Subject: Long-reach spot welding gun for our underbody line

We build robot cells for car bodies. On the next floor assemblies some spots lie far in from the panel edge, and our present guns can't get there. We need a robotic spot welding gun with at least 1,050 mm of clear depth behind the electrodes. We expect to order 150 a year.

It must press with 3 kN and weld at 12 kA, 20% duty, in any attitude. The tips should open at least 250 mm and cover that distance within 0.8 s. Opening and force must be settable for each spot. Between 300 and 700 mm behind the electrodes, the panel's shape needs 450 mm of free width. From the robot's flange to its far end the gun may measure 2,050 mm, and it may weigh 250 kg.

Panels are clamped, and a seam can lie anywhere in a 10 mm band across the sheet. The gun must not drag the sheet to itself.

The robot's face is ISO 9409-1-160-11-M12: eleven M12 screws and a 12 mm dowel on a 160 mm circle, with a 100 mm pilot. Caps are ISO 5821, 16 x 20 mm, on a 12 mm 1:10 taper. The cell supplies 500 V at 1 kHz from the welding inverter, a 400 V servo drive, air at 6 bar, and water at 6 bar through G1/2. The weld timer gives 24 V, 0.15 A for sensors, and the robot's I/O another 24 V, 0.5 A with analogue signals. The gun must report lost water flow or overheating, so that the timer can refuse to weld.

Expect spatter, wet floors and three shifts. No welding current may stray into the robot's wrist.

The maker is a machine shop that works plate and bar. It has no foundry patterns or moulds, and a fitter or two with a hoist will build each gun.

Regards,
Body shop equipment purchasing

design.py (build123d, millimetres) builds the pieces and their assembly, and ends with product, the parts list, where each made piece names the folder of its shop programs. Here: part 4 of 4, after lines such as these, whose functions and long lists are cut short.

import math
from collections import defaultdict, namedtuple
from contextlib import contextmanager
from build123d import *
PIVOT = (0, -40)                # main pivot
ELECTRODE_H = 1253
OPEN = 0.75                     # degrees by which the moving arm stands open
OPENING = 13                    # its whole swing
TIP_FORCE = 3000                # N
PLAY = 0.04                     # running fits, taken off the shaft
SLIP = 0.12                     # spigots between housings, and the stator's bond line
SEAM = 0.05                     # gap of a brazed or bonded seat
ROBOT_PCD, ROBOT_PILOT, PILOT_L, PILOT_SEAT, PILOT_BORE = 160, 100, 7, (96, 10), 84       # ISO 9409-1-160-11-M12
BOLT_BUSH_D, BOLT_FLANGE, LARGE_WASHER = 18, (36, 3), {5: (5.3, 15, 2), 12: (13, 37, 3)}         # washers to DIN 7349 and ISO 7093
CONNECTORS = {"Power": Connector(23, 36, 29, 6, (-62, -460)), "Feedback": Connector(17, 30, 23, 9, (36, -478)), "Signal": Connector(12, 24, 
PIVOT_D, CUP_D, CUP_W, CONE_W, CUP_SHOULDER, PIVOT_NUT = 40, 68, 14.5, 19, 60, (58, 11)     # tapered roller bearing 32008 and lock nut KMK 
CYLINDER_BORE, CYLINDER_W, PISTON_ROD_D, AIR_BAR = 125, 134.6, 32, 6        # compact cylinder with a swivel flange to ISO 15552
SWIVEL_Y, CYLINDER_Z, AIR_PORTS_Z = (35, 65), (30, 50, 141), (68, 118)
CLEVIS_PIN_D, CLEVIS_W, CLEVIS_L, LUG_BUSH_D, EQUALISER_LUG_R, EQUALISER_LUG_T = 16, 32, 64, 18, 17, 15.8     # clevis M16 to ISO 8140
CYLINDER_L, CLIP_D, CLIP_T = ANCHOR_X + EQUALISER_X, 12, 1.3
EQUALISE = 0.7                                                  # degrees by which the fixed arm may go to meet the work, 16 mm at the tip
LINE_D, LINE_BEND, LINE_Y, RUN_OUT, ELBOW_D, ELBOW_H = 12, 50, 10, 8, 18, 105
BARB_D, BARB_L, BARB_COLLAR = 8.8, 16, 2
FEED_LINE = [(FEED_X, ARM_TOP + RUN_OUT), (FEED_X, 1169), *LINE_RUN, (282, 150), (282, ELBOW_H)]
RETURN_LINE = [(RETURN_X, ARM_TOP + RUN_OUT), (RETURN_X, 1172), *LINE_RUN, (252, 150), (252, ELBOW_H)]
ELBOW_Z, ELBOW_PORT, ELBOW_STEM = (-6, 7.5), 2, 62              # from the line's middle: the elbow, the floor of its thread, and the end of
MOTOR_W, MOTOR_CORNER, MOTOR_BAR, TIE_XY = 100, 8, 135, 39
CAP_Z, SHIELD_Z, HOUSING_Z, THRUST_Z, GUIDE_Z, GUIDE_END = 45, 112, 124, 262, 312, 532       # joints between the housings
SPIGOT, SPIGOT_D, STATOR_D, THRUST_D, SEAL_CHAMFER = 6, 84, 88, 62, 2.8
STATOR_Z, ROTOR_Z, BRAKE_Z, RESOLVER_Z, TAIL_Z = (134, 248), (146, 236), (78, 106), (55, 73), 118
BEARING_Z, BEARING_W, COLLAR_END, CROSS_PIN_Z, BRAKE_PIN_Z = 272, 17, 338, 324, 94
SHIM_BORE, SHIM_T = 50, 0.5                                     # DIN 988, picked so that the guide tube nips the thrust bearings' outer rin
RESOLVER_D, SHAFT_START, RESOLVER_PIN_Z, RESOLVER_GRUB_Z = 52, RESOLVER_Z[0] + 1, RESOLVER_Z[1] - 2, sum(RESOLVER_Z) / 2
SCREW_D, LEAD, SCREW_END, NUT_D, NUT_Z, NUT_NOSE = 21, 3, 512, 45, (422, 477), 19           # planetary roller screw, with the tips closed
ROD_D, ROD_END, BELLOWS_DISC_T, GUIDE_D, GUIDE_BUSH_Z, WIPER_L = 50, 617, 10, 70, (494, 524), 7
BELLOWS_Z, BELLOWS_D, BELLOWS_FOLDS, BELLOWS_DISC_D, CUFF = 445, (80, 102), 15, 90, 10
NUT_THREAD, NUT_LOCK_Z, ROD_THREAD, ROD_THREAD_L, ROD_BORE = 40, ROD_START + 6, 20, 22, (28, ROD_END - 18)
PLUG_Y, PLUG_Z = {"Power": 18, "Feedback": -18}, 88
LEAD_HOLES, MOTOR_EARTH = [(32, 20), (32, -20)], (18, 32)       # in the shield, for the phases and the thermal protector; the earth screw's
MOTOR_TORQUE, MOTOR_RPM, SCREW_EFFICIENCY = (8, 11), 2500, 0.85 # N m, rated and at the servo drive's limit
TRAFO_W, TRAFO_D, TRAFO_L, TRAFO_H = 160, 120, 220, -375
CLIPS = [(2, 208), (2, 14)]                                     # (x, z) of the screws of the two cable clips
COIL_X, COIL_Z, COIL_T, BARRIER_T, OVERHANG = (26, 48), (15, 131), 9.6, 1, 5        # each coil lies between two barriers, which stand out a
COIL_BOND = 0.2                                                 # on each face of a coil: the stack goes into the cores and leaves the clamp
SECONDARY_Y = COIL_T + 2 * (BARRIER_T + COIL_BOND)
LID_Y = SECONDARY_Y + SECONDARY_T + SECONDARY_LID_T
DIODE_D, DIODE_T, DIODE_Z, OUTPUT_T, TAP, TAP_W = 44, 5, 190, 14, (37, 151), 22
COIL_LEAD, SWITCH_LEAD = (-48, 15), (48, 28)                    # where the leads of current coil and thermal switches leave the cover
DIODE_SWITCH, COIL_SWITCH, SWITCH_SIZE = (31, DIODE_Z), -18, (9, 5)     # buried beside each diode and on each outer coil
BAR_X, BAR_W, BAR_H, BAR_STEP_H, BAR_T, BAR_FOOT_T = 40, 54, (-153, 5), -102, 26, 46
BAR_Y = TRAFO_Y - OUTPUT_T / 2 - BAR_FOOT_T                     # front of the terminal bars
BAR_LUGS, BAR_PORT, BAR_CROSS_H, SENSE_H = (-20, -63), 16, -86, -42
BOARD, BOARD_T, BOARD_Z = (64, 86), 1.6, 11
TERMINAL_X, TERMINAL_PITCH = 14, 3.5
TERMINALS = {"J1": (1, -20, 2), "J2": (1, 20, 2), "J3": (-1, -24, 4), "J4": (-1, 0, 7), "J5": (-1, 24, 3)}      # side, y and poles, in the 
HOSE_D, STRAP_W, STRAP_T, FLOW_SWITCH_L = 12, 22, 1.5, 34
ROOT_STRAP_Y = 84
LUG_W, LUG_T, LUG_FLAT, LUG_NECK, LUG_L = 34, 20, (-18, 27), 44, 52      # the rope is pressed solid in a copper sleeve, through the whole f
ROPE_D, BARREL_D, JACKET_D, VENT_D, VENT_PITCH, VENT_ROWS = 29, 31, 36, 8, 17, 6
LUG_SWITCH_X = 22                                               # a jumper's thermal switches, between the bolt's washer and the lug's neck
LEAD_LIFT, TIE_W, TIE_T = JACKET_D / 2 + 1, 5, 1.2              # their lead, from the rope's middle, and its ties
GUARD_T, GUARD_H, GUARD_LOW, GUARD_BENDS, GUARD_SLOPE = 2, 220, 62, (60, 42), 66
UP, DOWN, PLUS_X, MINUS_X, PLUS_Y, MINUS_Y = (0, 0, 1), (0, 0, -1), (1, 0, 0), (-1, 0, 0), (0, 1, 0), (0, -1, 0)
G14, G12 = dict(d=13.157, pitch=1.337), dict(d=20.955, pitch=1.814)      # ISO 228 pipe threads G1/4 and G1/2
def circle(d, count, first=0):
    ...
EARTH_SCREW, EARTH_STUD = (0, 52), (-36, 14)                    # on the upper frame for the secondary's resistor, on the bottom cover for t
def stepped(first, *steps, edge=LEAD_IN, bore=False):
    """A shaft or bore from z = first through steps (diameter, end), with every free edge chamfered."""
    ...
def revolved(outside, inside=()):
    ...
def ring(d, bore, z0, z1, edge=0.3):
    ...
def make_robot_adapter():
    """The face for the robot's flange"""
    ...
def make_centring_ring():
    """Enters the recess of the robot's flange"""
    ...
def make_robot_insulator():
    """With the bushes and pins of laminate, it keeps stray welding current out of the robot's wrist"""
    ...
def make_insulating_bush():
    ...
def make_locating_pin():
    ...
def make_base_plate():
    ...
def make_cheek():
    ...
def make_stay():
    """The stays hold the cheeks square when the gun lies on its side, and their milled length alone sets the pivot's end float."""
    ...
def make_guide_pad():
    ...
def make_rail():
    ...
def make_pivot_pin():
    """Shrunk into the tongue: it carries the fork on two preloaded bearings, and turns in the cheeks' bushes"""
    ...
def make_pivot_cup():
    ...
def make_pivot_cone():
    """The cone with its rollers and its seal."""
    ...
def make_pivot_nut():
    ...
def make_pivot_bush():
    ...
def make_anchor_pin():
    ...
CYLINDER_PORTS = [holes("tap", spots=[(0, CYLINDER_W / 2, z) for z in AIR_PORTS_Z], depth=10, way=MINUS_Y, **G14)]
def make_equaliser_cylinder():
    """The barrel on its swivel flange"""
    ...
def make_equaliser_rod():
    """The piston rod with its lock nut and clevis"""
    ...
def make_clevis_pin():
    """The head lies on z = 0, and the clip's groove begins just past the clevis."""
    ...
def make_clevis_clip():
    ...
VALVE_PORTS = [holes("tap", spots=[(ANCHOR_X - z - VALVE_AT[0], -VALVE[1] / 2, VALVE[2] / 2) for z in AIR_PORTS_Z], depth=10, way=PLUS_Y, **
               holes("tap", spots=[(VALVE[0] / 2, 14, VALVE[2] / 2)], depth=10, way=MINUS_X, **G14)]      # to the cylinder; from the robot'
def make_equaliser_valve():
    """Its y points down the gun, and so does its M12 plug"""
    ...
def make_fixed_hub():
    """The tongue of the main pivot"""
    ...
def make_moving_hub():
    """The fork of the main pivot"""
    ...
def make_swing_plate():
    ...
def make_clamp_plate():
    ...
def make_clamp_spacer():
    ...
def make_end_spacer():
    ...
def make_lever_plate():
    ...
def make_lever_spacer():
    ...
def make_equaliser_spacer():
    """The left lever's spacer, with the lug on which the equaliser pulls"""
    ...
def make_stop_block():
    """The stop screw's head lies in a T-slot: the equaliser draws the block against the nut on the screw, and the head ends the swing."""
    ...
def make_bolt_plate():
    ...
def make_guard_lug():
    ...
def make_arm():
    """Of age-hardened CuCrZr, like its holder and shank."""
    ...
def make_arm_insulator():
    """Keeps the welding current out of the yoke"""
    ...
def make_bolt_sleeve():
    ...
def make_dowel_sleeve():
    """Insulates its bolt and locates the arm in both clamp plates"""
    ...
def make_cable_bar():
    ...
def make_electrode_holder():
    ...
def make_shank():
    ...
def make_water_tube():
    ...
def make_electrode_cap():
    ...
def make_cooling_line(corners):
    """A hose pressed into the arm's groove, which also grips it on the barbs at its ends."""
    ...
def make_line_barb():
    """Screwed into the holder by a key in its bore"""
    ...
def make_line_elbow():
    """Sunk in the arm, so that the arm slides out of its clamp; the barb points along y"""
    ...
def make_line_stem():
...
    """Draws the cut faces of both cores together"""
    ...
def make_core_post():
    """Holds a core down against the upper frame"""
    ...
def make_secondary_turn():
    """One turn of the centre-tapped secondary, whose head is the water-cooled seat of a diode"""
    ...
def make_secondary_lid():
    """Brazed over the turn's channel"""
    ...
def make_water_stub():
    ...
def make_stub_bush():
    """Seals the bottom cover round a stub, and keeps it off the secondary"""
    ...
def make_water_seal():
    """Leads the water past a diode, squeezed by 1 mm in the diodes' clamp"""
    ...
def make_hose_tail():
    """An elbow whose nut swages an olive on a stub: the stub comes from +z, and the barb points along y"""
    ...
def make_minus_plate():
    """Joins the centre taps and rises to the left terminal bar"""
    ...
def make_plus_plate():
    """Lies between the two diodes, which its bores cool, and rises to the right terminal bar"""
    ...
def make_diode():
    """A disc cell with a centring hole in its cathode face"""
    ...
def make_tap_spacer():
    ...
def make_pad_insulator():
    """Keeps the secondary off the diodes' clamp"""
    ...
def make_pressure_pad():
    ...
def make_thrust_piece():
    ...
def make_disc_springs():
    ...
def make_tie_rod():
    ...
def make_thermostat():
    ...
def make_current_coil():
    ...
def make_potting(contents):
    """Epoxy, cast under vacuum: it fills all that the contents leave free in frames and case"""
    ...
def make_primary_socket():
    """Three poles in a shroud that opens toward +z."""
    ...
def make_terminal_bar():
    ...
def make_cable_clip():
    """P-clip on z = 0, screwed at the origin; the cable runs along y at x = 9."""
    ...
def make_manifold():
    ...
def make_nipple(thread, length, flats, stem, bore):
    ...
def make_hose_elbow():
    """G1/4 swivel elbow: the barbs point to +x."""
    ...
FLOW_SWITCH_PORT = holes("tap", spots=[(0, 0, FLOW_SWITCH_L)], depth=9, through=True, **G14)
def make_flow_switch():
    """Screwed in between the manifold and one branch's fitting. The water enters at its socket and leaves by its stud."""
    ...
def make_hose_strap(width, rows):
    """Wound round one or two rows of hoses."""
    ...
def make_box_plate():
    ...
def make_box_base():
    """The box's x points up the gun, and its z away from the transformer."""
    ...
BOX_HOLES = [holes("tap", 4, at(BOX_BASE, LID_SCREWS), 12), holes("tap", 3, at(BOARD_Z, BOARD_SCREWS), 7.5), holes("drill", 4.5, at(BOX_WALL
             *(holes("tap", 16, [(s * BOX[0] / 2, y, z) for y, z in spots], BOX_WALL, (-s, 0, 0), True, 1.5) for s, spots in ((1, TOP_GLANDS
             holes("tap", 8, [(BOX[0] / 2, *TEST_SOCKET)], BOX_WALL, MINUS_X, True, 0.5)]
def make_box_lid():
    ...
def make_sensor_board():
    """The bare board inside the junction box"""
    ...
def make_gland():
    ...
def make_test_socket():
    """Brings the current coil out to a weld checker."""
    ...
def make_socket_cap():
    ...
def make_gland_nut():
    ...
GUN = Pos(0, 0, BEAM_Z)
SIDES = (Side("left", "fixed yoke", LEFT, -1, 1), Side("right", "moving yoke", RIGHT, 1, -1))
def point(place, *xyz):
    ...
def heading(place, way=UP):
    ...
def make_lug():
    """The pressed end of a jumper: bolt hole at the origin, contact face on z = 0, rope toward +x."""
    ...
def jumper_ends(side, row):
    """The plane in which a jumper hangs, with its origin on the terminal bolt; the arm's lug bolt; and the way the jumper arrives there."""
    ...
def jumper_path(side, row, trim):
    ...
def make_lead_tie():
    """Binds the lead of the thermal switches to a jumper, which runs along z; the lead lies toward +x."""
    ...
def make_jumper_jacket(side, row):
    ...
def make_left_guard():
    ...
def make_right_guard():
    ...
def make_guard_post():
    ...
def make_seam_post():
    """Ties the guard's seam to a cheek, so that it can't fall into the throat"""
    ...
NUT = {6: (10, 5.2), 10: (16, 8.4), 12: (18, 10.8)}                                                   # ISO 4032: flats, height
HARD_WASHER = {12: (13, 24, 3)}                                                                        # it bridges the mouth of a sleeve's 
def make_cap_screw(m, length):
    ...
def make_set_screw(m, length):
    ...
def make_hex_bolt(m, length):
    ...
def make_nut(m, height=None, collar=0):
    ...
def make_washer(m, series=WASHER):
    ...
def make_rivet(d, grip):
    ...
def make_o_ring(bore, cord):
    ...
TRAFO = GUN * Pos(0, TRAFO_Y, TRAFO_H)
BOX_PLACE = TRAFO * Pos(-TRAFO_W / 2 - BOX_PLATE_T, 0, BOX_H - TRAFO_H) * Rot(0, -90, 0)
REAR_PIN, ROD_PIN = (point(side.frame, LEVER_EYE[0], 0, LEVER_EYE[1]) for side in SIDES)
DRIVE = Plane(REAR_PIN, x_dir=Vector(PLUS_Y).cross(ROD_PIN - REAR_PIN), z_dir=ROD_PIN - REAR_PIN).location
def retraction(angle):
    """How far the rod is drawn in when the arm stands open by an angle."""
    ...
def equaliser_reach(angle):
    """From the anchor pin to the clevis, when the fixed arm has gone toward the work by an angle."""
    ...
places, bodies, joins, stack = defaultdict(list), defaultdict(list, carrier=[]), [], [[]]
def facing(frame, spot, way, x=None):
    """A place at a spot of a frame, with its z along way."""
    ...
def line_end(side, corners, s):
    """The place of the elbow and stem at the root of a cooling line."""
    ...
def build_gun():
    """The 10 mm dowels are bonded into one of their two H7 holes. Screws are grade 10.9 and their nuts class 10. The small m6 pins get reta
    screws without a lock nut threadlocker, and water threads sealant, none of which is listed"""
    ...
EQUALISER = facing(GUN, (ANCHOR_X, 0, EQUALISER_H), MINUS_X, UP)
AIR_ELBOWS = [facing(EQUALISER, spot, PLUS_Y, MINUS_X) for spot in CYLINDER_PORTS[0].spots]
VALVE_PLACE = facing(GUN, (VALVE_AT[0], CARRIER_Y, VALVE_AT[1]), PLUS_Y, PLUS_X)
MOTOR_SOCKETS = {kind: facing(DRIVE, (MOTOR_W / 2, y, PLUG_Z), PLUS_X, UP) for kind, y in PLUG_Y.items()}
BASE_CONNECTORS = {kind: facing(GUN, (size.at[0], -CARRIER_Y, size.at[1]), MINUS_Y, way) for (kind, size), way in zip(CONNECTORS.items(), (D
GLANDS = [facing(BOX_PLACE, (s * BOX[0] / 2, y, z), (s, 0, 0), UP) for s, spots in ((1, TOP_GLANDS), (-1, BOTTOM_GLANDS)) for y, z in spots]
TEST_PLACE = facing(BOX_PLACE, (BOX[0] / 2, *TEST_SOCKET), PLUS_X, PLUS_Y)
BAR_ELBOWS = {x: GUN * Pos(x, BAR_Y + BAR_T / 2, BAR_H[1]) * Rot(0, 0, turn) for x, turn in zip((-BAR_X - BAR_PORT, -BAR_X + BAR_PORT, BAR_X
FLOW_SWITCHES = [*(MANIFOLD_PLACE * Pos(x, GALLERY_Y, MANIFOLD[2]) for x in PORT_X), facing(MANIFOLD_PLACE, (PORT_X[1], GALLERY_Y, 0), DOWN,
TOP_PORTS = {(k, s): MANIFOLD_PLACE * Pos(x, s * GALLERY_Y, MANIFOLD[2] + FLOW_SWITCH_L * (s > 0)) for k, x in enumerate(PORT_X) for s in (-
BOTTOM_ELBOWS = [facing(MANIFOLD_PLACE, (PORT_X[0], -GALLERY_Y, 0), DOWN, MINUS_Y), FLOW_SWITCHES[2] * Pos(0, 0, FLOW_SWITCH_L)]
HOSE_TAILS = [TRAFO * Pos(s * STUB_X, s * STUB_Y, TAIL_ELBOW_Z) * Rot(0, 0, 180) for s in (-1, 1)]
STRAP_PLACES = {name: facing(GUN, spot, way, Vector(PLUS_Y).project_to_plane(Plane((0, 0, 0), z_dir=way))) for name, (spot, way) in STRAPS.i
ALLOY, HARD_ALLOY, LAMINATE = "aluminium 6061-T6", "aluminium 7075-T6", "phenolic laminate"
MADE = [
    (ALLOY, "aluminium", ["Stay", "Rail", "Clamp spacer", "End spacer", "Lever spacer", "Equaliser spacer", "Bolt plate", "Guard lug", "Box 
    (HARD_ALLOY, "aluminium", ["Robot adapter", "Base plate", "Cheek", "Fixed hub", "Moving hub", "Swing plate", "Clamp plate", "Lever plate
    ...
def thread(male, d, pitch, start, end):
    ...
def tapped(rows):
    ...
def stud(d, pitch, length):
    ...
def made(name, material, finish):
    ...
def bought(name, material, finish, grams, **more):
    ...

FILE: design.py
def piece_list():
    motor, screw_set = "frameless servo motor 88 mm 400 V 2.1 kW 8 Nm with PTC thermal protector", "planetary roller screw 21 x 3, 50 kN dynamic, with nose-thread nut 45 x 74"
    brake, resolver = "spring-applied brake 24 V 12 W 4.5 Nm with friction plate and hand release", "frameless resolver size 21"
    taper, cylinder = "sealed tapered roller bearing 32008 X", "double-acting compact air cylinder 125 x 10, 10 bar, with swivel flange and clevis"
    ratings = {"Power": "M23 6-pole 630 V 20 A", "Feedback": "M17 9-pole 60 V 3 A", "Signal": "M12 8-pole 30 V 2 A"}
    thrust, box = "sealed angular contact ball bearing 7305 BE-2RZP", "polycarbonate junction box 115 x 100 x 81 IP66"
    standards = {"Screw": "ISO4762", "Bolt": "ISO4017", "Washer": "ISO7089", "Nut": "ISO4032", "Plug": "ISO4026", "Grub": "ISO4026", "Dowel": "ISO2338"}
    return {
        **{name: made(name, material, finish) for material, finish, names in MADE for name in names},
        **{name: {"bought": f"{standards[name.split()[0]]} {name.split()[1]}", "finish": "stainless steel" if "Plug" in name else "zinc steel"}
           for name in places if name.split()[0] in standards and name.split()[1][-1].isdigit()},
        **{f"O-ring {d}": {"bought": f"ORING {d}x2"} for d in (THRUST_D, SPIGOT_D, STATOR_D)},
        **{f"Lock nut M{m}": {"bought": f"ISO7040 M{m}"} for m in NUT},
        "Dowel 10x30": bought("hardened dowel pin 10 h7 x 30", "bearing steel 100Cr6", "steel", 18),
        "Stop washer": {"bought": "ISO7089 M10", "finish": "zinc steel"},
        "Sealing washer": {"bought": "NYLON M4"},
        "Gland nut": bought("lock nut for cable glands M16x1.5", "brass CW617N", "nickel", 3, threads=[thread(False, 16, 1.5, (0, 0, 0), (0, 0, 3))]),
        "Stop nut": {"bought": "ISO7040 M10"},
        "Jam nut": {"bought": "ISO4035 M10"},
        "Stop screw": {"bought": "ISO4017 M10x70", "finish": "zinc steel"},
        "Pressure screw": {"bought": "ISO4026 M12x20", "finish": "blackened steel"},
        "Tie rod": {"bought": "ROD M6x200"},
        "Cross pin": {"bought": "ISO2338 6x32"},
        "Rivet": {"bought": "RIVET 5x4"},
        "Gland": {"bought": "GLAND M16", "finish": "nickel"},
        "Tail bearing inner": {"bought": "BEARING 6003"},
        "Tail bearing outer": {"bought": "BEARING 6003"},
        "Thrust bearing inner": bought(thrust, "bearing steel 100Cr6", "steel", 90),
        "Thrust bearing outer": bought(thrust, "bearing steel 100Cr6", "steel", 140),
        "Bearing shim": bought("shim DIN 988 50 x 62, picked in steps of 0.1", "steel DC01", "steel", 4),
        "Bearing nut": bought("bearing lock nut KMK 5 M25x1.5 with its own locking screw", "steel C45", "steel", 32, threads=[thread(False, 25, 1.5, (0, 0, 0), (0, 0, 9))]),
        "Pivot bearing inner": bought(taper, "bearing steel 100Cr6", "steel", 180),
        "Pivot bearing outer": bought(taper, "bearing steel 100Cr6", "steel", 95),
        "Pivot nut": bought("bearing lock nut KMK 8 M40x1.5 with its own locking screw", "steel C45", "steel", 100, threads=[thread(False, PIVOT_D, 1.5, (0, 0, 0), (0, 0, PIVOT_NUT[1]))]),
        "Pivot bush": bought("PTFE composite flanged bush 30 x 34 x 16", "phosphor bronze", "bronze", 31),
        "Lug bush": bought("PTFE composite plain bush 16 x 18 x 15", "phosphor bronze", "bronze", 6),
        "Equaliser cylinder": bought(cylinder, ALLOY, "aluminium", 4300, threads=tapped(CYLINDER_PORTS)),
        "Equaliser rod": bought(cylinder, "steel C45", "zinc steel", 1300),
        "Equaliser valve": bought("two-channel proportional pressure valve 0 to 8 bar, 24 V 5 W, with M12 plug", ALLOY, "dark grey paint", 620, threads=tapped(VALVE_PORTS)),
        "Clevis pin": bought("hardened clevis pin 16 x 37 with head and groove", "steel C45", "zinc steel", 65),
        "Clevis clip": {"bought": f"DIN6799 {CLIP_D}"},
        **{f"Large washer M{m}": bought(f"large washer {standard} M{m}, 200 HV", "steel C45", "zinc steel", grams) for m, standard, grams in ((5, "DIN 7349", 2.4), (12, "ISO 7093", 22))},
        "Hard washer M12": bought("through-hardened washer 13 x 24 x 3, 45 HRC", "steel C45", "zinc steel", 7.5),
        "Release screw": {"bought": "ISO4026 M8x8", "finish": "zinc steel"},
        "Grease nipple": bought("grease nipple DIN 71412 M6", "steel C45", "zinc steel", 3, threads=stud(6, 1, 5.5)),
        "Eye bush": bought("PTFE composite flanged bush 25 x 28 x 21.5", "phosphor bronze", "bronze", 24),
        "Guide bush": bought("PTFE composite plain bush 50 x 55 x 30", "phosphor bronze", "bronze", 90),
        "Wiper": bought("metal-cased rod wiper 50 x 58 x 7", "rubber NBR", "black rubber", 6),
        "Stator": bought(motor, "electrical steel M270-35A", "dark grey paint", 3000),
        "Rotor": bought(motor, "electrical steel M270-35A", "steel", 1050),
        "Brake": bought(brake, "steel C45", "zinc steel", 420),
        "Brake disc": bought(brake, "steel C45", "steel", 45),
        "Brake hub": bought(brake, "steel C45", "steel", 24),
        "Friction plate": bought(brake, "steel C45", "steel", 37),
        "Resolver stator": bought(resolver, "electrical steel M270-35A", "steel", 150),
        "Resolver rotor": bought(resolver, "electrical steel M270-35A", "steel", 70),
        "Roller screw": bought(screw_set, "bearing steel 100Cr6", "steel", 510),
        "Roller nut": bought(screw_set, "bearing steel 100Cr6", "steel", 590, threads=[thread(True, NUT_THREAD, 1.5, (0, 0, NUT_Z[1]), (0, 0, NUT_Z[1] + NUT_NOSE))]),
        "Bellows": bought("rubber bellows 102 x 80 for seats 64 and 90", "rubber NBR", "black rubber", 220),
        "Band clamp": bought("band clamp 93 x 8", "stainless steel 304", "blackened steel", 18, flexible=True),
        **{f"{kind} socket": bought(f"flanged angle socket {ratings[kind]}", "zinc", "black paint", 4 * CONNECTORS[kind].d) for kind in PLUG_Y},
        **{f"{kind} plug": bought(f"cable plug {ratings[kind]}", "zinc", "nickel", 4 * CONNECTORS[kind].d) for kind in PLUG_Y},
        **{f"{kind} connector": bought(f"flanged angle coupling {ratings[kind]}", "zinc", "dark grey paint", 5 * size.d) for kind, size in CONNECTORS.items()},
        "Test socket": bought("panel socket M8 3-pole 30 V", "brass CW617N", "nickel", 9, threads=stud(8, 0.5, 7)),
        "Socket cap": bought("dust cap for M8 sockets", "LDPE", "#e8e020 plastic", 1),
        "Electrode cap": bought("electrode cap ISO 5821 F1 16 x 20 CuCrZr", "copper", "copper", 22),
        "Feed line": bought("push-on rubber water hose 12.5 x 8, 16 bar", "rubber EPDM", "black rubber", 100),
        "Return line": bought("push-on rubber water hose 12.5 x 8, 16 bar, return", "rubber EPDM", "black rubber", 100),
        "Line elbow": bought("barbed elbow M10x1 for 8 mm push-on hose", "brass CW617N", "brass", 26, threads=[thread(False, 10, 1, (0, 0, ELBOW_Z[1]), (0, 0, ELBOW_PORT))]),
        "Line stem": bought("long hose nipple M10x1 for 8 mm push-on hose", "brass CW617N", "brass", 36, threads=[thread(True, 10, 1, (0, 0, ELBOW_Z[1]), (0, 0, ELBOW_PORT + 1))]),
        "Line barb": bought("hose barb M8 for 8 mm push-on hose", "brass CW617N", "brass", 6, threads=stud(8, 1.25, 7)),
        "Hose tail": bought("compression elbow 8 mm with barbs for 8 mm push-on hose", "brass CW617N", "brass", 30),
        "Hose elbow": bought("swivel elbow G1/4 with barbs for 8 mm push-on hose", "brass CW617N", "brass", 48, threads=stud(**G14, length=8)),
        "Hose nipple": bought("hose nipple G1/4", "brass CW617N", "brass", 28, threads=stud(**G14, length=8)),
        "Supply nipple": bought("hose nipple G1/2", "brass CW617N", "brass", 60, threads=stud(**G12, length=10)),
        "Flow switch": bought("in-line water flow switch G1/4 3 l/min 24 V 1 W", "stainless steel 316", "stainless steel", 70, threads=stud(**G14, length=8) + tapped([FLOW_SWITCH_PORT])),
        "Cut core": bought("cut C-core of grain-oriented strip, leg 20 x 60", "electrical steel M270-35A", "blackened steel", 1240),
        "Core band": bought("core banding strap 12 x 0.5", "stainless steel 304", "stainless steel", 23, flexible=True),
        "Potting": bought("filled epoxy casting resin, class F", "epoxy", "#7a2f1d plastic", 2200),
        "Primary coil": bought("taped pancake coil of copper strip, 13 turns 500 V 300 A", "copper", "#b5651d plastic", 520),
        "Diode": bought("welding disc diode 44 mm 400 V 8 kA", "copper", "nickel", 60),
        "Disc springs": bought("three nested disc springs 40 x 20.4 x 2.5", "spring steel", "blackened steel", 55),
        "Current coil": bought("Rogowski current coil 150 mV/kA", "PA6", "blue plastic", 12),
        "Thermostat": bought("insulated thermal switch 80 C 24 V, normally closed", "brass C260", "black plastic", 2),
        "Coil thermostat": bought("insulated thermal switch 140 C 24 V for windings, normally closed", "brass C260", "white plastic", 2),
        "Jumper thermostat": bought("insulated thermal switch 90 C 24 V, normally closed", "brass C260", "black plastic", 2),
        "Lead tie": bought("heat-stabilised cable tie 5 x 200", "PA6", "black plastic", 1, flexible=True),
        "Earth resistor": bought("fault-current protection resistor 1 kohm 1 kV on an M5 stud", ALLOY, "aluminium", 14, threads=stud(5, 0.8, 8)),
        "Primary socket": bought("primary socket for welding transformers, 2 poles and earth 690 V 150 A", "PA6-GF30", "black plastic", 160),
        "Cable clip": bought("P-clip 7 mm", "PA6", "white plastic", 1),
        "Hose strap": bought("hook-and-loop strap 22 x 150", "fabric", "black fabric", 3, flexible=True),
        "Root strap": bought("hook-and-loop strap 22 x 220", "fabric", "black fabric", 4, flexible=True),
        "Riser strap": bought("hook-and-loop strap 22 x 200", "fabric", "black fabric", 4, flexible=True),
        "Box base": bought(box, "PC", "#e6e3cf plastic", 140, threads=tapped(BOX_HOLES)),
        "Box lid": bought(box + ", lid", "PC", "#e6e3cf plastic", 85),
        "Lug": bought("pressed end 34 x 20 of a 500 mm2 air-cooled jumper, for M12", "copper", "copper", 380),
        **{f"Jacket {s.name} {row}": bought(f"perforated rubber sleeve 36 x 2.5, {s.name} {row}", "rubber EPDM", "black rubber", grams) for s in SIDES for row, grams in (("inner", 80), ("outer", 100))},
    }


def copies(name, piece):
    return [place * piece for place in places[name]]


def potted():
    """All that stands in the transformer's resin."""
    bonded_coil = Pos(0, 0, -COIL_BOND) * make_primary_coil(COIL_T + 2 * COIL_BOND)
    pieces = {"Barrier": make_barrier(), "Primary coil": bonded_coil, "Cut core": make_cut_core(), "Core band": make_core_band(), "Core post": make_core_post(),
              "Secondary turn": make_secondary_turn(), "Secondary lid": make_secondary_lid(), "Water stub": make_water_stub(), "Water seal": make_water_seal(),
              "Minus plate": make_minus_plate(), "Plus plate": make_plus_plate(), "Plug M8x6": make_set_screw(8, 6), "Tap spacer": make_tap_spacer(), "Diode": make_diode(),
              "Pad insulator": make_pad_insulator(), "Pressure pad": make_pressure_pad(), "Disc springs": make_disc_springs(), "Thrust piece": make_thrust_piece(),
              "Pressure screw": make_set_screw(12, 20), "Screw M8x30": make_cap_screw(8, 30), "Screw M6x8": make_cap_screw(6, 8), "Washer M6": make_washer(6), "Tie rod": make_tie_rod(),
              "Thermostat": make_thermostat(), "Coil thermostat": make_thermostat(), "Current coil": make_current_coil(), "Washer M8": make_washer(8)}
    return [copy for name, piece in pieces.items() for copy in copies(name, piece)]


# ---------------------------------------------------------------- hoses and cables
def along(place, *distances, way=UP):
    return [point(place, *(Vector(way) * d)) for d in distances]


def via(frame, *corners):
    return [point(frame, *corner) for corner in corners]


def cable(d, finish, *runs, hinge_bend=math.inf):
    """A cable past corners, in runs of (body, corners). Each bend takes the largest radius that its two legs allow,
    and at most hinge_bend at the ends of the stretch that flexes between two bodies."""
    owners, corners = zip(*[(body, corner) for body, run in runs for corner in run])
    legs = [b - a for a, b in zip(corners, corners[1:])]
    ways = [leg.normalized() for leg in legs]
    turns = [0, *(math.radians(a.get_angle(b)) / 2 for a, b in zip(ways, ways[1:])), 0]
    room = [leg.length / (math.tan(a) + math.tan(b) + 1e-9) for leg, a, b in zip(legs, turns, turns[1:])]
    points = [[owners[0], corners[0], ways[0]]]
    for k in range(1, len(legs)):
        radius, before, after = min(room[k - 1], room[k], math.inf if owners[k - 1] == owners[k + 1] else hinge_bend), ways[k - 1], ways[k]
        reach = radius * math.tan(turns[k])
        middle = corners[k] + (after - before) * reach / (2 + 2 * math.cos(turns[k]))
        points += [[owners[k], corners[k] - before * reach, before], [owners[k], middle, (before + after).normalized()], [owners[k], corners[k] + after * reach, after]]
    points.append([owners[-1], corners[-1], ways[-1]])
    return {"d": d, "finish": finish, "through": [p for p, last in zip(points, [None, *points]) if not last or (p[1] - last[1]).length > 0.2]}


def jumper_line(side, row, trim, lift=0):
    """The way of a jumper's rope, or of a lead that lies so far in front of the rope's middle."""
    place, path = jumper_ends(side, row)[0].location, jumper_path(side, row, trim)
    stations = [(edge @ u, edge % u) for edge in path.order_edges() for u in ((0, 0.5) if edge.geom_type == GeomType.CIRCLE else (0,))] + [(path @ 1, path % 1)]
    return [["carrier" if k < 2 else side.body, point(place, spot.X, spot.Y, side.out * lift), heading(place, way)] for k, (spot, way) in enumerate(stations)]


def jumper_rope(side, row):
    return {"d": ROPE_D, "finish": "copper", "through": jumper_line(side, row, LUG_L)}


def jumper_lead(side, row):
    """A twin lead along a jumper, from the thermal switch at the transformer to the one at the arm."""
    trim = LUG_NECK - 2
    start = point(GUN, side.out * (BAR_X + LUG_SWITCH_X + 4), BAR_Y - LUG_T - SWITCH_SIZE[1] / 2, BAR_LUGS[row] + 2)
    line = jumper_line(side, row, trim, LEAD_LIFT)
    body, last, way = line[-1]
    return {"d": 1.6, "finish": "white plastic", "through": [["carrier", start, (line[0][1] - start).normalized()], *line, [body, last + way * (trim - LUG_SWITCH_X - 4), way]]}


def barbed(place, reach, start=14, way=PLUS_X):
    """A hose's way off a barb: straight along it, and on to a first corner."""
    return along(place, start, start + BARB_L, reach, way=way)


def water_hoses():
    """Three branches side by side: terminal bar and arm on the left, the same on the right, and the transformer, whose hoses pass round the room for its plug."""
    black, red, blue = "black rubber", "#b3302b rubber", "#27486e rubber"
    left, right = SIDES
    elbow = lambda k, reach: barbed(list(BAR_ELBOWS.values())[k] * Pos(0, 0, 17), reach)
    port = lambda k, s, reach: barbed(TOP_PORTS[k, s], reach, 10, UP)
    arm = lambda side, line, s, *ys: along(line_end(side, line, s), *(y - side.front * s * LINE_Y for y in ys), ELBOW_STEM, ELBOW_STEM - BARB_L)
    strap = lambda name, rear, row, *reach: along(STRAP_PLACES[name] * Pos(rear * HOSE_D / 2, -row * HOSE_D / 2), *sorted((*reach, -STRAP_W / 2, STRAP_W / 2)))
    bottom = lambda k, reach: barbed(BOTTOM_ELBOWS[k] * Pos(0, 0, 17), reach)
    tail = lambda k, reach: barbed(HOSE_TAILS[k], reach, 9, PLUS_Y)[::-1]
    bound = ROOT_STRAP_Y + STRAP_W / 2 + 1
    return [
        cable(HOSE_D, black, ("carrier", port(0, -1, 60) + strap("riser", -1, -1, -34, 28) + via(GUN, (104, -130, -29), (75, -107, 21)) + elbow(1, 87)[::-1])),
        cable(HOSE_D, black, ("carrier", port(1, -1, 60) + strap("riser", -1, 1, -34, 62) + via(GUN, (127, -134, 8)) + elbow(2, 71)[::-1])),
        cable(HOSE_D, red, ("carrier", elbow(0, 41) + strap("low", -1, 0, 23)), (left.body, strap("left", -1, 0, -19, 35) + arm(left, FEED_LINE, -1, 153, bound))),
        cable(HOSE_D, blue, ("carrier", elbow(3, 43) + strap("right", -1, 0, 33)), (right.body, via(GUN, (206, -135, 99)) + arm(right, FEED_LINE, -1, 128))),
        cable(HOSE_D, black, ("carrier", port(0, 1, 50) + strap("riser", 1, -1, -34, 27) + via(GUN, (111, -119, -45), (10, -160, -6)) + strap("low", 1, 0, -36, 22)),
              (left.body, strap("left", 1, 0, -24, 39) + arm(left, RETURN_LINE, 1, 139, bound))),
        cable(HOSE_D, black, ("carrier", port(1, 1, 51) + strap("riser", 1, 1, -34, 51) + via(GUN, (115, -156, -48)) + strap("right", 1, 0, -71, 34)),
              (right.body, via(GUN, (196, -109, 83)) + arm(right, RETURN_LINE, 1, 102))),
        cable(HOSE_D, black, ("carrier", bottom(0, 70) + tail(0, 68))),
        cable(HOSE_D, black, ("carrier", bottom(1, 68) + tail(1, 70))),
    ]


def air_hoses():
    return [cable(HOSE_D, "#27486e rubber", ("cylinder", barbed(elbow * Pos(0, 0, 17), 60)), ("carrier", barbed(facing(VALVE_PLACE, spot, MINUS_Y), 60, 10, UP)[::-1]))
            for elbow, spot in zip(AIR_ELBOWS, VALVE_PORTS[0].spots)]


def drive_cables():
    """Both motor cables arch over the front cheek's ledge, because their plugs sink as the gun opens"""
    plug = lambda kind, reach: along(MOTOR_SOCKETS[kind] * Pos(0, 0, 30), 74, reach, way=PLUS_X)
    inlet = lambda kind, reach: along(BASE_CONNECTORS[kind] * Pos(0, 0, 18), reach, 26, way=PLUS_X)
    wall, power, feedback = MOTOR_W / 2 - 8, PLUG_Y["Power"], PLUG_Y["Feedback"]      # where the sockets' contacts end inside the cap
    return [
        cable(10, "#e8641b rubber", ("motor", plug("Power", 108) + via(GUN, (-140, -100, -383))), ("carrier", via(GUN, (-87, -184, -430), (-87, -184, -520)) + inlet("Power", 60)), hinge_bend=36),
        cable(7, "black rubber", ("motor", plug("Feedback", 99) + via(GUN, (-158, -76, -391), (-139, -107, -401))), ("carrier", via(GUN, (-70, -108, -424)) + inlet("Feedback", 54)), hinge_bend=22),
        *(cable(2, f"{colour} plastic", ("motor", via(DRIVE * Pos(x, y, 0), (*LEAD_HOLES[0], STATOR_Z[0]), (*LEAD_HOLES[0], PLUG_Z + 3 + 2 * x), (wall - x, power, PLUG_Z + 1 + 2 * x))))
          for colour, (x, y) in zip(("brown", "black", "grey"), circle(3, 3))),
        cable(2, "#8fb000 plastic", ("motor", via(DRIVE, (MOTOR_EARTH[0] + 2, MOTOR_EARTH[1] - 2, SHIELD_Z - SPIGOT - 2), (28, 25, PLUG_Z + 4), (wall, power + 5, PLUG_Z - 1)))),
        *(cable(1.6, f"{colour} plastic", ("motor", via(DRIVE, (26, 17 + y, PLUG_Z - 5), (wall, power + y, PLUG_Z - 5)))) for colour, y in (("red", -1.5), ("white", 1.5))),
        cable(2, "grey plastic", ("motor", via(DRIVE, (24, -7, RESOLVER_Z[1]), (31, -14, RESOLVER_Z[1] + 3), (34, -17, PLUG_Z - 3), (wall, feedback, PLUG_Z - 3)))),
        cable(2, "blue plastic", ("motor", via(DRIVE, (*LEAD_HOLES[1], STATOR_Z[0]), (*LEAD_HOLES[1], PLUG_Z + 3), (wall, feedback, PLUG_Z + 2)))),
    ]


def transformer_leads():
    """The four pancake coils in series between the outer poles of the primary socket, the earth from its middle pole to the frame, and the secondary's lead to its resistor.
    The links are sleeved flat strip and the earth is flat braid, all of 16 mm2; d is their thickness"""
    outer, inner = LID_Y + SECONDARY_Y / 2, SECONDARY_Y / 2
    link = lambda a, b: cable(2, "#b5651d plastic", ("carrier", via(TRAFO, (*a, COIL_Z[0]), (*a, 7.5), (*b, 7.5), (*b, COIL_Z[0]))))
    return [
        *(cable(6, "black plastic", ("carrier", via(TRAFO, (0, s * 26, 0), (0, s * outer, COIL_Z[0])))) for s in (-1, 1)),
        *(link((s * 22, s * outer), (s * 22, s * inner)) for s in (-1, 1)),
        link((7, -inner), (16, inner)),
        cable(2.5, "#8fb000 plastic", ("carrier", via(TRAFO, (0, 0, 0), (-4, 2, 4), (EARTH_STUD[0] + 5, EARTH_STUD[1] - 2, 3)))),
        cable(4, "black plastic", ("carrier", via(TRAFO, (*EARTH_SCREW, TRAFO_L + 32), (*EARTH_SCREW, TRAFO_L + 62)) + via(GUN, (-BAR_X, BAR_Y + 56, SENSE_H - 14), (-BAR_X, BAR_Y + BAR_T + 3, SENSE_H - 4)))),
    ]


def switch_leads():
    """A twin lead through the resin, from the top cover to each thermal switch in turn."""
    y, crest = LID_Y + SWITCH_SIZE[1] + 1, TRAFO_L - 3
    coil = lambda s: (-s * COIL_SWITCH, s * y, COIL_Z[1] + SWITCH_SIZE[1])
    diode = lambda s, z: (-s * DIODE_SWITCH[0], s * (y - 1), DIODE_Z + z)
    runs = ([(*SWITCH_LEAD, crest), (*SWITCH_LEAD, COIL_Z[1] + 9), (30, y, COIL_Z[1] + 9), coil(1)],
            [coil(1), (0, y, TAP[1]), (-DIODE_SWITCH[0], y - 1, DIODE_Z - 24), diode(1, -4)],
            [diode(1, 4), diode(1, crest - DIODE_Z), (-12, y - 1, crest), (12, 1 - y, crest), diode(-1, crest - DIODE_Z), diode(-1, 4)],
            [diode(-1, -4), (DIODE_SWITCH[0], 1 - y, DIODE_Z - 24), (0, -y, TAP[1]), coil(-1)])
    return [cable(1.6, "white plastic", ("carrier", via(TRAFO, *run))) for run in runs]


def jumper_switch_leads(fork):
    """On each side a twin lead runs from the fork between the lugs to the upper thermal switch, and on to the lower one."""
    x, y, (upper, lower) = BAR_X + LUG_SWITCH_X, BAR_Y - LUG_T - SWITCH_SIZE[1] / 2, BAR_LUGS
    middle = (upper + lower) / 2
    return [lead for s in (-1, 1) for lead in (
        cable(1.6, "white plastic", ("carrier", [fork] + via(GUN, (s * 8, y, middle), (s * (x - 2), y, middle), (s * (x - 2), y, upper - 4)))),
        cable(1.6, "white plastic", ("carrier", via(GUN, (s * (x + 2), y, upper - 4), (s * (x + 2), y, lower + 4)))))]


def terminal_pads(reference):
    """The places of a terminal's poles on the sensor board."""
    side, y, poles = TERMINALS[reference]
    return [(side * TERMINAL_X, y + (k - (poles - 1) / 2) * TERMINAL_PITCH) for k in range(poles)]


def signal_cables():
    gland = lambda k, reach: along(GLANDS[k], reach, 25, -9)
    fork, clip_y = point(GUN, 0, BAR_Y + 16, SENSE_H + 6), -TRAFO_D / 2 - 5
    clip = lambda k: via(TRAFO, *((CLIPS[k][0] + 9, clip_y, CLIPS[k][1] + z) for z in (24, -24)))
    cores = [cable(1.2, "grey plastic", ("carrier", [point(GLANDS[k], 0, 0, -9)] + via(BOX_PLACE, (x * 2, y, BOARD_Z + 6), (x, y, BOARD_Z + 5))))
             for k, reference in enumerate(TERMINALS) for x, y in terminal_pads(reference)]
    switch = lambda k, z, way, reach: along(FLOW_SWITCHES[k] * Pos(0, 0, z), 10, reach, way=way)
    return [
        cable(5, "black rubber", ("carrier", via(TRAFO, (*COIL_LEAD, TRAFO_L - 3), (*COIL_LEAD, TRAFO_L + 30), (-90, 6, TRAFO_L + 44)) + gland(0, 80))),
        cable(5, "black rubber", ("carrier", via(TRAFO, (*SWITCH_LEAD, TRAFO_L - 3), (*SWITCH_LEAD, 270), (-40, 28, 296)) + gland(1, 118))),
        cable(7, "black rubber", ("carrier", [fork] + via(GUN, (2, BAR_Y - 10, -100)) + clip(0) + via(TRAFO, (34, clip_y, 135)) + clip(1)[:1] + via(TRAFO, (11, clip_y, 6), (11, clip_y, -24), (-70, -58, -24)) + gland(2, 76))),
        *(cable(2, "#7a4a8c plastic", ("carrier", via(GUN, (s * (BAR_X - 4), BAR_Y + BAR_T + 3, SENSE_H + 2), (s * 18, BAR_Y + BAR_T + 8, SENSE_H + 26), (0, BAR_Y + 24, SENSE_H + 26)) + [fork])) for s in (-1, 1)),
        cable(7, "dark grey rubber", ("carrier", along(BASE_CONNECTORS["Signal"] * Pos(0, 0, 18), 26, 66, way=PLUS_X) + via(GUN, (-60, -108, -408), (-102, -108, -385), (-122, -139, -381)) + gland(3, 56))),
        cable(4, "black rubber", ("carrier", switch(2, 16, MINUS_X, 68)[:1] + via(TRAFO, (108, 54, -41), (40, 54, -22), (-50, 54, -22), (-70, 36, -24)) + gland(4, 66))),
        cable(4, "black rubber", ("carrier", switch(2, 24, MINUS_X, 38) + switch(1, 14, PLUS_Y, 38)[::-1])),
        cable(4, "black rubber", ("carrier", switch(0, 26, PLUS_Y, 26) + switch(1, 26, PLUS_Y, 26)[::-1])),
        *(cable(1.2, "grey plastic", ("carrier", [point(TEST_PLACE, 0, 0, -7)] + via(BOX_PLACE, (x * 2, y, BOARD_Z + 10), (x, y, BOARD_Z + 6)))) for x, y in terminal_pads("J1")),
        *cores,
        *switch_leads(),
        *jumper_switch_leads(fork),
        *(jumper_lead(side, row) for side in SIDES for row in (0, 1)),
    ]


if __name__ == "__main__":
    build_gun()
    assembly = Compound(children=[
        *copies("Cheek", make_cheek()),  # Cheek
        *copies("Stay", make_stay()),  # Stay
        *copies("Guide pad", make_guide_pad()),  # Guide pad
        *copies("Anchor pin", make_anchor_pin()),  # Anchor pin
        *copies("Equaliser cylinder", make_equaliser_cylinder()),  # Equaliser cylinder
        *copies("Equaliser rod", make_equaliser_rod()),  # Equaliser rod
        *copies("Clevis pin", make_clevis_pin()),  # Clevis pin
        *copies("Clevis clip", make_clevis_clip()),  # Clevis clip
        *copies("Equaliser valve", make_equaliser_valve()),  # Equaliser valve
        *copies("Swing plate", make_swing_plate()),  # Swing plate
        *copies("Fixed hub", make_fixed_hub()),  # Fixed hub
        *copies("Pivot bush", make_pivot_bush()),  # Pivot bush
        *copies("Clamp plate", make_clamp_plate()),  # Clamp plate
        *copies("Lever plate", make_lever_plate()),  # Lever plate
        *copies("Clamp spacer", make_clamp_spacer()),  # Clamp spacer
        *copies("End spacer", make_end_spacer()),  # End spacer
        *copies("Arm insulator", make_arm_insulator()),  # Arm insulator
        *copies("Arm", make_arm()),  # Arm
        *copies("Feed line", make_cooling_line(FEED_LINE)),  # Feed line
        *copies("Line elbow", make_line_elbow()),  # Line elbow
        *copies("Line stem", make_line_stem()),  # Line stem
        *copies("Return line", make_cooling_line(RETURN_LINE)),  # Return line
        *copies("Electrode holder", make_electrode_holder()),  # Electrode holder
        *copies("Line barb", make_line_barb()),  # Line barb
        *copies("Water tube", make_water_tube()),  # Water tube
        *copies("Shank", make_shank()),  # Shank
        *copies("Electrode cap", make_electrode_cap()),  # Electrode cap
        *copies("Cable bar", make_cable_bar()),  # Cable bar
        *copies("Bolt sleeve", make_bolt_sleeve()),  # Bolt sleeve
        *copies("Dowel sleeve", make_dowel_sleeve()),  # Dowel sleeve
        *copies("Lever spacer", make_lever_spacer()),  # Lever spacer
        *copies("Equaliser spacer", make_equaliser_spacer()),  # Equaliser spacer
        *copies("Lug bush", ring(LUG_BUSH_D, CLEVIS_PIN_D, -7.5, 7.5, 0.2)),  # Lug bush
        *copies("Guard lug", make_guard_lug()),  # Guard lug
        *copies("Moving hub", make_moving_hub()),  # Moving hub
        *copies("Pivot pin", make_pivot_pin()),  # Pivot pin
        *copies("Pivot bearing inner", make_pivot_cone()),  # Pivot bearing inner
        *copies("Pivot bearing outer", make_pivot_cup()),  # Pivot bearing outer
        *copies("Pivot nut", make_pivot_nut()),  # Pivot nut
        *copies("Stop screw", make_hex_bolt(10, 70)),  # Stop screw
        *copies("Stop washer", make_washer(10)),  # Stop washer
        *copies("Stop nut", make_nut(10, collar=3)),  # Stop nut
        *copies("Jam nut", make_nut(10, 5)),  # Jam nut
        *copies("Stop block", make_stop_block()),  # Stop block
        *copies("Bolt plate", make_bolt_plate()),  # Bolt plate
        *copies("Rotor shaft", make_rotor_shaft()),  # Rotor shaft
        *copies("Thrust bearing inner", ring(39, 25, 0, BEARING_W)),  # Thrust bearing inner
        *copies("Thrust bearing outer", ring(THRUST_D, 39.1, 0, BEARING_W)),  # Thrust bearing outer
        *copies("Bearing shim", ring(THRUST_D - SLIP, SHIM_BORE, 0, SHIM_T, 0)),  # Bearing shim
        *copies("Bearing nut", ring(38, 25, 0, 9, 1)),  # Bearing nut
        *copies("Rotor", ring(49, 20, *ROTOR_Z)),  # Rotor
        *copies("Thrust housing", make_thrust_housing()),  # Thrust housing
        *copies("Roller screw", make_roller_screw()),  # Roller screw
        *copies("Cross pin", ring(6, 0, 0, 32, 0.6)),  # Cross pin
        *copies("Roller nut", make_roller_nut()),  # Roller nut
        *copies("Buffer", make_buffer()),  # Buffer
        *copies("Push rod", make_push_rod()),  # Push rod
        *copies("Guide tube", make_guide_tube()),  # Guide tube
        *copies("Guide bush", ring(55, ROD_D, *GUIDE_BUSH_Z)),  # Guide bush
        *copies("Wiper", ring(58, ROD_D - 2 * PLAY, GUIDE_END - WIPER_L, GUIDE_END)),  # Wiper
        *copies("Grease nipple", make_grease_nipple()),  # Grease nipple
        *copies("O-ring 62", make_o_ring(62, 2)),  # O-ring 62
        *copies("O-ring 84", make_o_ring(84, 2)),  # O-ring 84
        *copies("Motor housing", make_motor_housing()),  # Motor housing
        *copies("Stator", make_stator()),  # Stator
        *copies("Tail bearing inner", ring(22.8, 17, 0, 10, 0)),  # Tail bearing inner
        *copies("Tail bearing outer", ring(35, 22.9, 0, 10)),  # Tail bearing outer
        *copies("Bearing shield", make_bearing_shield()),  # Bearing shield
        *copies("O-ring 88", make_o_ring(88, 2)),  # O-ring 88
        *copies("Brake disc", make_brake_disc()),  # Brake disc
        *copies("Brake hub", make_brake_hub()),  # Brake hub
        *copies("Friction plate", make_friction_plate()),  # Friction plate
        *copies("Release screw", make_set_screw(8, 8)),  # Release screw
        *copies("Brake", make_brake()),  # Brake
        *copies("Resolver rotor", make_resolver_rotor()),  # Resolver rotor

        *copies("End cap", make_end_cap()),  # End cap
        *copies("Resolver stator", ring(RESOLVER_D - SEAM, 31, *RESOLVER_Z)),  # Resolver stator
        *copies("Eye bush", make_eye_bush()),  # Eye bush
        *copies("Power socket", make_motor_socket("Power")),  # Power socket
        *copies("Power plug", make_motor_plug("Power")),  # Power plug
        *copies("Feedback socket", make_motor_socket("Feedback")),  # Feedback socket
        *copies("Feedback plug", make_motor_plug("Feedback")),  # Feedback plug
        *copies("Bellows", make_bellows(ROD_END - retraction(OPEN))),  # Bellows
        *copies("Bellows disc", make_bellows_disc()),  # Bellows disc
        *copies("Band clamp", ring(BELLOWS_DISC_D + 4.6, BELLOWS_DISC_D + 3, 0, 8, 0)),  # Band clamp
        *copies("Rod eye", make_rod_eye()),  # Rod eye
        *copies("Drive pin", make_drive_pin()),  # Drive pin
        *copies("Pin washer", make_pin_washer()),  # Pin washer
        *copies("Base plate", make_base_plate()),  # Base plate
        *copies("Robot adapter", make_robot_adapter()),  # Robot adapter
        *copies("Centring ring", make_centring_ring()),  # Centring ring
        *copies("Locating pin", make_locating_pin()),  # Locating pin
        *copies("Robot insulator", make_robot_insulator()),  # Robot insulator
        *copies("Insulating bush", make_insulating_bush()),  # Insulating bush
        *copies("Power connector", make_base_connector("Power")),  # Power connector
        *copies("Feedback connector", make_base_connector("Feedback")),  # Feedback connector
        *copies("Signal connector", make_base_connector("Signal")),  # Signal connector
        *copies("Lower frame", make_lower_frame()),  # Lower frame
        *copies("Minus plate", make_minus_plate()),  # Minus plate
        *copies("Primary coil", make_primary_coil()),  # Primary coil
        *copies("Barrier", make_barrier()),  # Barrier
        *copies("Tap spacer", make_tap_spacer()),  # Tap spacer
        *copies("Secondary turn", make_secondary_turn()),  # Secondary turn
        *copies("Secondary lid", make_secondary_lid()),  # Secondary lid
        *copies("Water stub", make_water_stub()),  # Water stub
        *copies("Stub bush", make_stub_bush()),  # Stub bush
        *copies("Water seal", make_water_seal()),  # Water seal
        *copies("Hose tail", make_hose_tail()),  # Hose tail
        *copies("Cut core", make_cut_core()),  # Cut core
        *copies("Core band", make_core_band()),  # Core band
        *copies("Plus plate", make_plus_plate()),  # Plus plate
        *copies("Diode", make_diode()),  # Diode
        *copies("Pad insulator", make_pad_insulator()),  # Pad insulator
        *copies("Pressure pad", make_pressure_pad()),  # Pressure pad
        *copies("Disc springs", make_disc_springs()),  # Disc springs
        *copies("Thrust piece", make_thrust_piece()),  # Thrust piece
        *copies("Current coil", make_current_coil()),  # Current coil
        *copies("Core post", make_core_post()),  # Core post
        *copies("Case", make_case()),  # Case
        *copies("Upper frame", make_upper_frame()),  # Upper frame
        *copies("Tie rod", make_tie_rod()),  # Tie rod
        *copies("Bottom cover", make_bottom_cover()),  # Bottom cover
        *copies("Pressure screw", make_set_screw(12, 20)),  # Pressure screw
        *copies("Top cover", make_top_cover()),  # Top cover
        *copies("Primary socket", make_primary_socket()),  # Primary socket
        *copies("Thermostat", make_thermostat()),  # Thermostat
        *copies("Coil thermostat", make_thermostat()),  # Coil thermostat
        *copies("Jumper thermostat", make_thermostat()),  # Jumper thermostat
        *copies("Lead tie", make_lead_tie()),  # Lead tie
        *copies("Potting", make_potting(potted())),  # Potting
        *copies("Earth resistor", revolved(stepped(-8, (5, 0), (14, 28), (6, 32)))),  # Earth resistor
        *copies("Terminal bar", make_terminal_bar()),  # Terminal bar
        *copies("Hose elbow", make_hose_elbow()),  # Hose elbow
        *copies("Cable clip", make_cable_clip()),  # Cable clip
        *copies("Rail", make_rail()),  # Rail
        *copies("Box plate", make_box_plate()),  # Box plate
        *copies("Box base", make_box_base()),  # Box base
        *copies("Sealing washer", ring(9, 4.3, 0, 0.8, 0)),  # Sealing washer
        *copies("Sensor board", make_sensor_board()),  # Sensor board
        *copies("Gland", make_gland()),  # Gland
        *copies("Gland nut", make_gland_nut()),  # Gland nut
        *copies("Test socket", make_test_socket()),  # Test socket
        *copies("Socket cap", make_socket_cap()),  # Socket cap
        *copies("Box lid", make_box_lid()),  # Box lid
        *copies("Manifold", make_manifold()),  # Manifold
        *copies("Hose nipple", make_nipple(G14["d"], 8, 17, BARB_D, 6)),  # Hose nipple
        *copies("Supply nipple", make_nipple(G12["d"], 10, 24, 14, 10)),  # Supply nipple
        *copies("Flow switch", make_flow_switch()),  # Flow switch
        *copies("Jacket left inner", make_jumper_jacket(SIDES[0], 0)),  # Jacket left inner
        *copies("Lug", make_lug()),  # Lug
        *copies("Jacket left outer", make_jumper_jacket(SIDES[0], 1)),  # Jacket left outer
        *copies("Jacket right inner", make_jumper_jacket(SIDES[1], 0)),  # Jacket right inner
        *copies("Jacket right outer", make_jumper_jacket(SIDES[1], 1)),  # Jacket right outer
        *copies("Guard post", make_guard_post()),  # Guard post
        *copies("Seam post", make_seam_post()),  # Seam post
        *copies("Left guard", make_left_guard()),  # Left guard
        *copies("Right guard", make_right_guard()),  # Right guard
        *copies("Hose strap", make_hose_strap(2 * HOSE_D, 1)),  # Hose strap
        *copies("Root strap", make_hose_strap(FEED_LINE[-1][0] - RETURN_LINE[-1][0] + HOSE_D, 1)),  # Root strap
        *copies("Riser strap", make_hose_strap(2 * HOSE_D, 2)),  # Riser strap
        *copies("Rivet", make_rivet(5, 2 * GUARD_T)),  # Rivet
        *copies("Bolt M10x35", make_hex_bolt(10, 35)),  # Bolt M10x35
        *copies("Bolt M12x45", make_hex_bolt(12, 45)),  # Bolt M12x45
        *copies("Bolt M12x50", make_hex_bolt(12, 50)),  # Bolt M12x50
        *copies("Bolt M12x90", make_hex_bolt(12, 90)),  # Bolt M12x90
        *copies("Dowel 10x30", ring(9.98, 0, 0, 30, 1)),  # Dowel 10x30
        *copies("Dowel 12x20", ring(12, 0, 0, 20, 1.2)),  # Dowel 12x20
        *copies("Dowel 3x16", ring(3, 0, 0, 16)),  # Dowel 3x16
        *copies("Dowel 4x20", ring(4, 0, 0, 20, 0.4)),  # Dowel 4x20
        *copies("Grub M5x5", make_set_screw(5, 5)),  # Grub M5x5
        *copies("Grub M6x12", make_set_screw(6, 12)),  # Grub M6x12
        *copies("Hard washer M12", make_washer(12, HARD_WASHER)),  # Hard washer M12
        *copies("Large washer M12", make_washer(12, LARGE_WASHER)),  # Large washer M12
        *copies("Large washer M5", make_washer(5, LARGE_WASHER)),  # Large washer M5
        *copies("Lock nut M10", make_nut(10, collar=3)),  # Lock nut M10
        *copies("Lock nut M12", make_nut(12, collar=3.6)),  # Lock nut M12
        *copies("Lock nut M6", make_nut(6, collar=1.8)),  # Lock nut M6
        *copies("Nut M12", make_nut(12)),  # Nut M12
        *copies("Nut sleeve", make_nut_sleeve()),  # Nut sleeve
        *copies("Plug M6x6", make_set_screw(6, 6)),  # Plug M6x6
        *copies("Plug M8x6", make_set_screw(8, 6)),  # Plug M8x6
        *copies("Screw M10x160", make_cap_screw(10, 160)),  # Screw M10x160
        *copies("Screw M10x30", make_cap_screw(10, 30)),  # Screw M10x30
        *copies("Screw M10x35", make_cap_screw(10, 35)),  # Screw M10x35
        *copies("Screw M10x40", make_cap_screw(10, 40)),  # Screw M10x40
        *copies("Screw M10x50", make_cap_screw(10, 50)),  # Screw M10x50
        *copies("Screw M10x55", make_cap_screw(10, 55)),  # Screw M10x55
        *copies("Screw M10x60", make_cap_screw(10, 60)),  # Screw M10x60
        *copies("Screw M10x70", make_cap_screw(10, 70)),  # Screw M10x70
        *copies("Screw M10x80", make_cap_screw(10, 80)),  # Screw M10x80
        *copies("Screw M12x120", make_cap_screw(12, 120)),  # Screw M12x120
        *copies("Screw M3x8", make_cap_screw(3, 8)),  # Screw M3x8
        *copies("Screw M4x10", make_cap_screw(4, 10)),  # Screw M4x10
        *copies("Screw M4x12", make_cap_screw(4, 12)),  # Screw M4x12
        *copies("Screw M4x30", make_cap_screw(4, 30)),  # Screw M4x30
        *copies("Screw M4x35", make_cap_screw(4, 35)),  # Screw M4x35
        *copies("Screw M4x8", make_cap_screw(4, 8)),  # Screw M4x8
        *copies("Screw M5x10", make_cap_screw(5, 10)),  # Screw M5x10
        *copies("Screw M5x8", make_cap_screw(5, 8)),  # Screw M5x8
        *copies("Screw M6x20", make_cap_screw(6, 20)),  # Screw M6x20
        *copies("Screw M6x25", make_cap_screw(6, 25)),  # Screw M6x25
        *copies("Screw M6x30", make_cap_screw(6, 30)),  # Screw M6x30
        *copies("Screw M6x40", make_cap_screw(6, 40)),  # Screw M6x40
        *copies("Screw M6x55", make_cap_screw(6, 55)),  # Screw M6x55
        *copies("Screw M6x60", make_cap_screw(6, 60)),  # Screw M6x60
        *copies("Screw M6x65", make_cap_screw(6, 65)),  # Screw M6x65
        *copies("Screw M6x8", make_cap_screw(6, 8)),  # Screw M6x8
        *copies("Screw M6x90", make_cap_screw(6, 90)),  # Screw M6x90
        *copies("Screw M8x20", make_cap_screw(8, 20)),  # Screw M8x20
        *copies("Screw M8x30", make_cap_screw(8, 30)),  # Screw M8x30
        *copies("Screw M8x35", make_cap_screw(8, 35)),  # Screw M8x35
        *copies("Screw M8x60", make_cap_screw(8, 60)),  # Screw M8x60
        *copies("Washer M10", make_washer(10)),  # Washer M10
        *copies("Washer M12", make_washer(12)),  # Washer M12
        *copies("Washer M24", make_washer(24)),  # Washer M24
        *copies("Washer M6", make_washer(6)),  # Washer M6
        *copies("Washer M8", make_washer(8)),  # Washer M8
    ])

    pivot = point(GUN, PIVOT[0], 0, PIVOT[1])
    stroke = [retraction(OPEN) - retraction(OPENING), retraction(OPEN)]
    thrust = [round(torque * 2000 * math.pi * SCREW_EFFICIENCY / LEAD, -2) for torque in MOTOR_TORQUE]
    tips = [point(side.frame, 0, 0, ELECTRODE_H) for side in SIDES]
    advance, nod = equaliser_reach(EQUALISE).length - CYLINDER_L, equaliser_reach(EQUALISE).get_angle(Vector(MINUS_X))
    pull = round(AIR_BAR / 10 * math.pi / 4 * (CYLINDER_BORE ** 2 - PISTON_ROD_D ** 2), -1)
    product = {
        "name": "Long-reach servo spot welding gun",
        "yearly": 150,
        "part_of": "spot welding robot",
        "stands": False,
        "mounted": ["Robot adapter-1"],
        "pieces": piece_list(),
        "bodies": bodies,
        "joins": joins,
        "joints": [
            # In travel the cylinder locks the scissor on its stop nuts with 1180 N m, against 600 N m of weight with the arms level.
            # At each spot the valve sets the pressures that balance that pose's weight, and the fixed tip goes lightly to the sheet.
            {"name": "equalise", "type": "hinge", "on": "carrier", "moves": "fixed yoke", "at": pivot, "axis": PLUS_Y, "range": [0, EQUALISE]},
            {"name": "nod", "type": "hinge", "on": "carrier", "moves": "cylinder", "at": EQUALISER.position, "axis": PLUS_Y, "range": [0, nod]},
            {"name": "advance", "type": "slide", "on": "cylinder", "moves": "piston", "at": point(EQUALISER, 0, 0, CYLINDER_Z[2]), "axis": MINUS_X, "range": [0, advance]},
            # The range ends where new caps meet. The rod has 10 mm more, for the arms' bending and for dressed caps
            {"name": "open", "type": "hinge", "on": "fixed yoke", "moves": "moving yoke", "at": pivot, "axis": PLUS_Y, "range": [-OPEN, OPENING - OPEN]},
            {"name": "swing", "type": "hinge", "on": "fixed yoke", "moves": "motor", "at": REAR_PIN, "axis": PLUS_Y, "range": [-0.5, 6.5]},
            {"name": "stroke", "type": "slide", "on": "motor", "moves": "rod", "at": point(DRIVE, 0, 0, GUIDE_BUSH_Z[0]), "axis": heading(DRIVE), "range": stroke},
            {"name": "spin", "type": "hinge", "on": "motor", "moves": "screw", "at": point(DRIVE, 0, 0, BEARING_Z), "axis": heading(DRIVE)},
        ],
        "loops": [{"between": ["rod", "moving yoke"], "at": ROD_PIN, "axis": PLUS_Y}, {"between": ["piston", "fixed yoke"], "at": point(EQUALISER, 0, 0, CYLINDER_L), "axis": PLUS_Y}],
        "couples": [{"follows": "spin", "drive": "stroke", "ratio": -360 / LEAD, "between": ["Roller screw-1", "Roller nut-1"], "unit": True}],
        "drives": [{"joint": "stroke", "by": ["Stator-1", "Rotor-1"], "rated": thrust[0], "peak": thrust[1], "speed": MOTOR_RPM * LEAD / 60, "brake": True},
                   {"joint": "advance", "by": ["Equaliser cylinder-1", "Equaliser rod-1"], "rated": pull, "peak": pull, "speed": 15}],
        "stops": [{"joint": "equalise", "at": 0, "between": ["Stop block-2", "Stop washer-2"]}, {"joint": "equalise", "at": EQUALISE, "between": ["Stop block-2", "Stop washer-1"]}],
        "slings": [["Bellows-1", "motor", "rod"], ["Left guard-1", "fixed yoke", "carrier"], ["Right guard-1", "moving yoke", "carrier"],
                   *([f"Jacket {side.name} {row}-1", "carrier", side.body] for side in SIDES for row in ("inner", "outer"))],
        #   500 V 1 kHz, 230 A while welding, from the inverter behind its breaker: primary socket > four coils > two turns > two diodes > 9 V, 12 kA > bars, jumpers, arms, caps.
        #   400 V, 6 A rated and 8 A peak, from the servo drive: power connector M23 > orange cable 4 x 1.5 + 2 x 0.75 mm2 > power socket > stator.
        #   24 V 0.5 A from the drive's brake output: the pair in the orange cable > brake.
        #   7 V 10 kHz from the drive's feedback input: feedback connector M17, 8 of 9 poles > black cable > feedback socket > resolver and thermal protector.
        #   24 V 0.15 A from the weld timer: signal connector M12, 7 of 8 poles > grey cable > sensor board J4, which feeds the twelve thermal switches (J2, J3) and the
        #   three flow switches (J5) in series as "ready", and passes on the current coil (J1, and the test socket) and the secondary voltage (J3).
        #   24 V 0.2 A and two set points from the robot's I/O, straight to the equaliser valve's own M12 plug; 6 bar air to its inlet.
        #   Earth: middle pole of the primary socket > stud on the bottom cover > frames > carrier; the motor's runs in the orange cable to the screw on its shield.
        #   The secondary hangs on earth by 1 kohm only: no welding current can stray that way, and a breakdown from the primary trips the cabinet's 30 mA relay.
        "cables": [*(jumper_rope(side, row) for side in SIDES for row in (0, 1)), *water_hoses(), *air_hoses(), *drive_cables(), *transformer_leads(), *signal_cables()],
        "tools": [{"on": "Electrode cap-2", "at": tips[1], "payload_kg": 0}],
        "order": stack[0],
        "show": [{"move": {"stroke": stroke[0]}, "seconds": 1.5}, {"move": {"stroke": -12, "advance": advance}, "seconds": 1.2}, {"move": {"stroke": stroke[1]}, "seconds": 0.6},
                 {"move": {"stroke": stroke[1]}, "seconds": 0.6}, {"move": {"stroke": -35, "advance": 0}, "seconds": 1}, {"move": {"stroke": 0}, "seconds": 1}],
        "spec": {"grams": 200000,
                 "volts": 400, "mates": [["Robot adapter-1", f"PCD {ROBOT_PCD}"], ["Manifold-1", "G1/2"]],
                 # 3 kN take 13.1 kN at the rod, and 7.3 of the motor's rated 8 N m
                 "work": [{"drive": "stroke", "by": "motor", "out": "open", "travel": OPENING - 0.5, "newtons": TIP_FORCE * (ELECTRODE_H - PIVOT[1]), "rated": thrust[0]}],
                 "flows": [{"of": "water", "bar": 6, "in": point(inlet, 0, 0, ELBOW_STEM - 3), "out": point(outlet, 0, 0, ELBOW_STEM - 3)} for inlet, outlet in zip(*(places["Line stem"][k::2] for k in (0, 1)))]
                          + [{"of": "water", "bar": 6, "in": point(HOSE_TAILS[0], 0, 22, 0), "out": point(HOSE_TAILS[1], 0, 22, 0)}],
                 "loads": [{"on": f"Electrode cap-{k + 1}", "newtons": TIP_FORCE, "way": heading(side.frame, PLUS_X), "at": tips[k]} for k, side in enumerate(SIDES)]},
    }
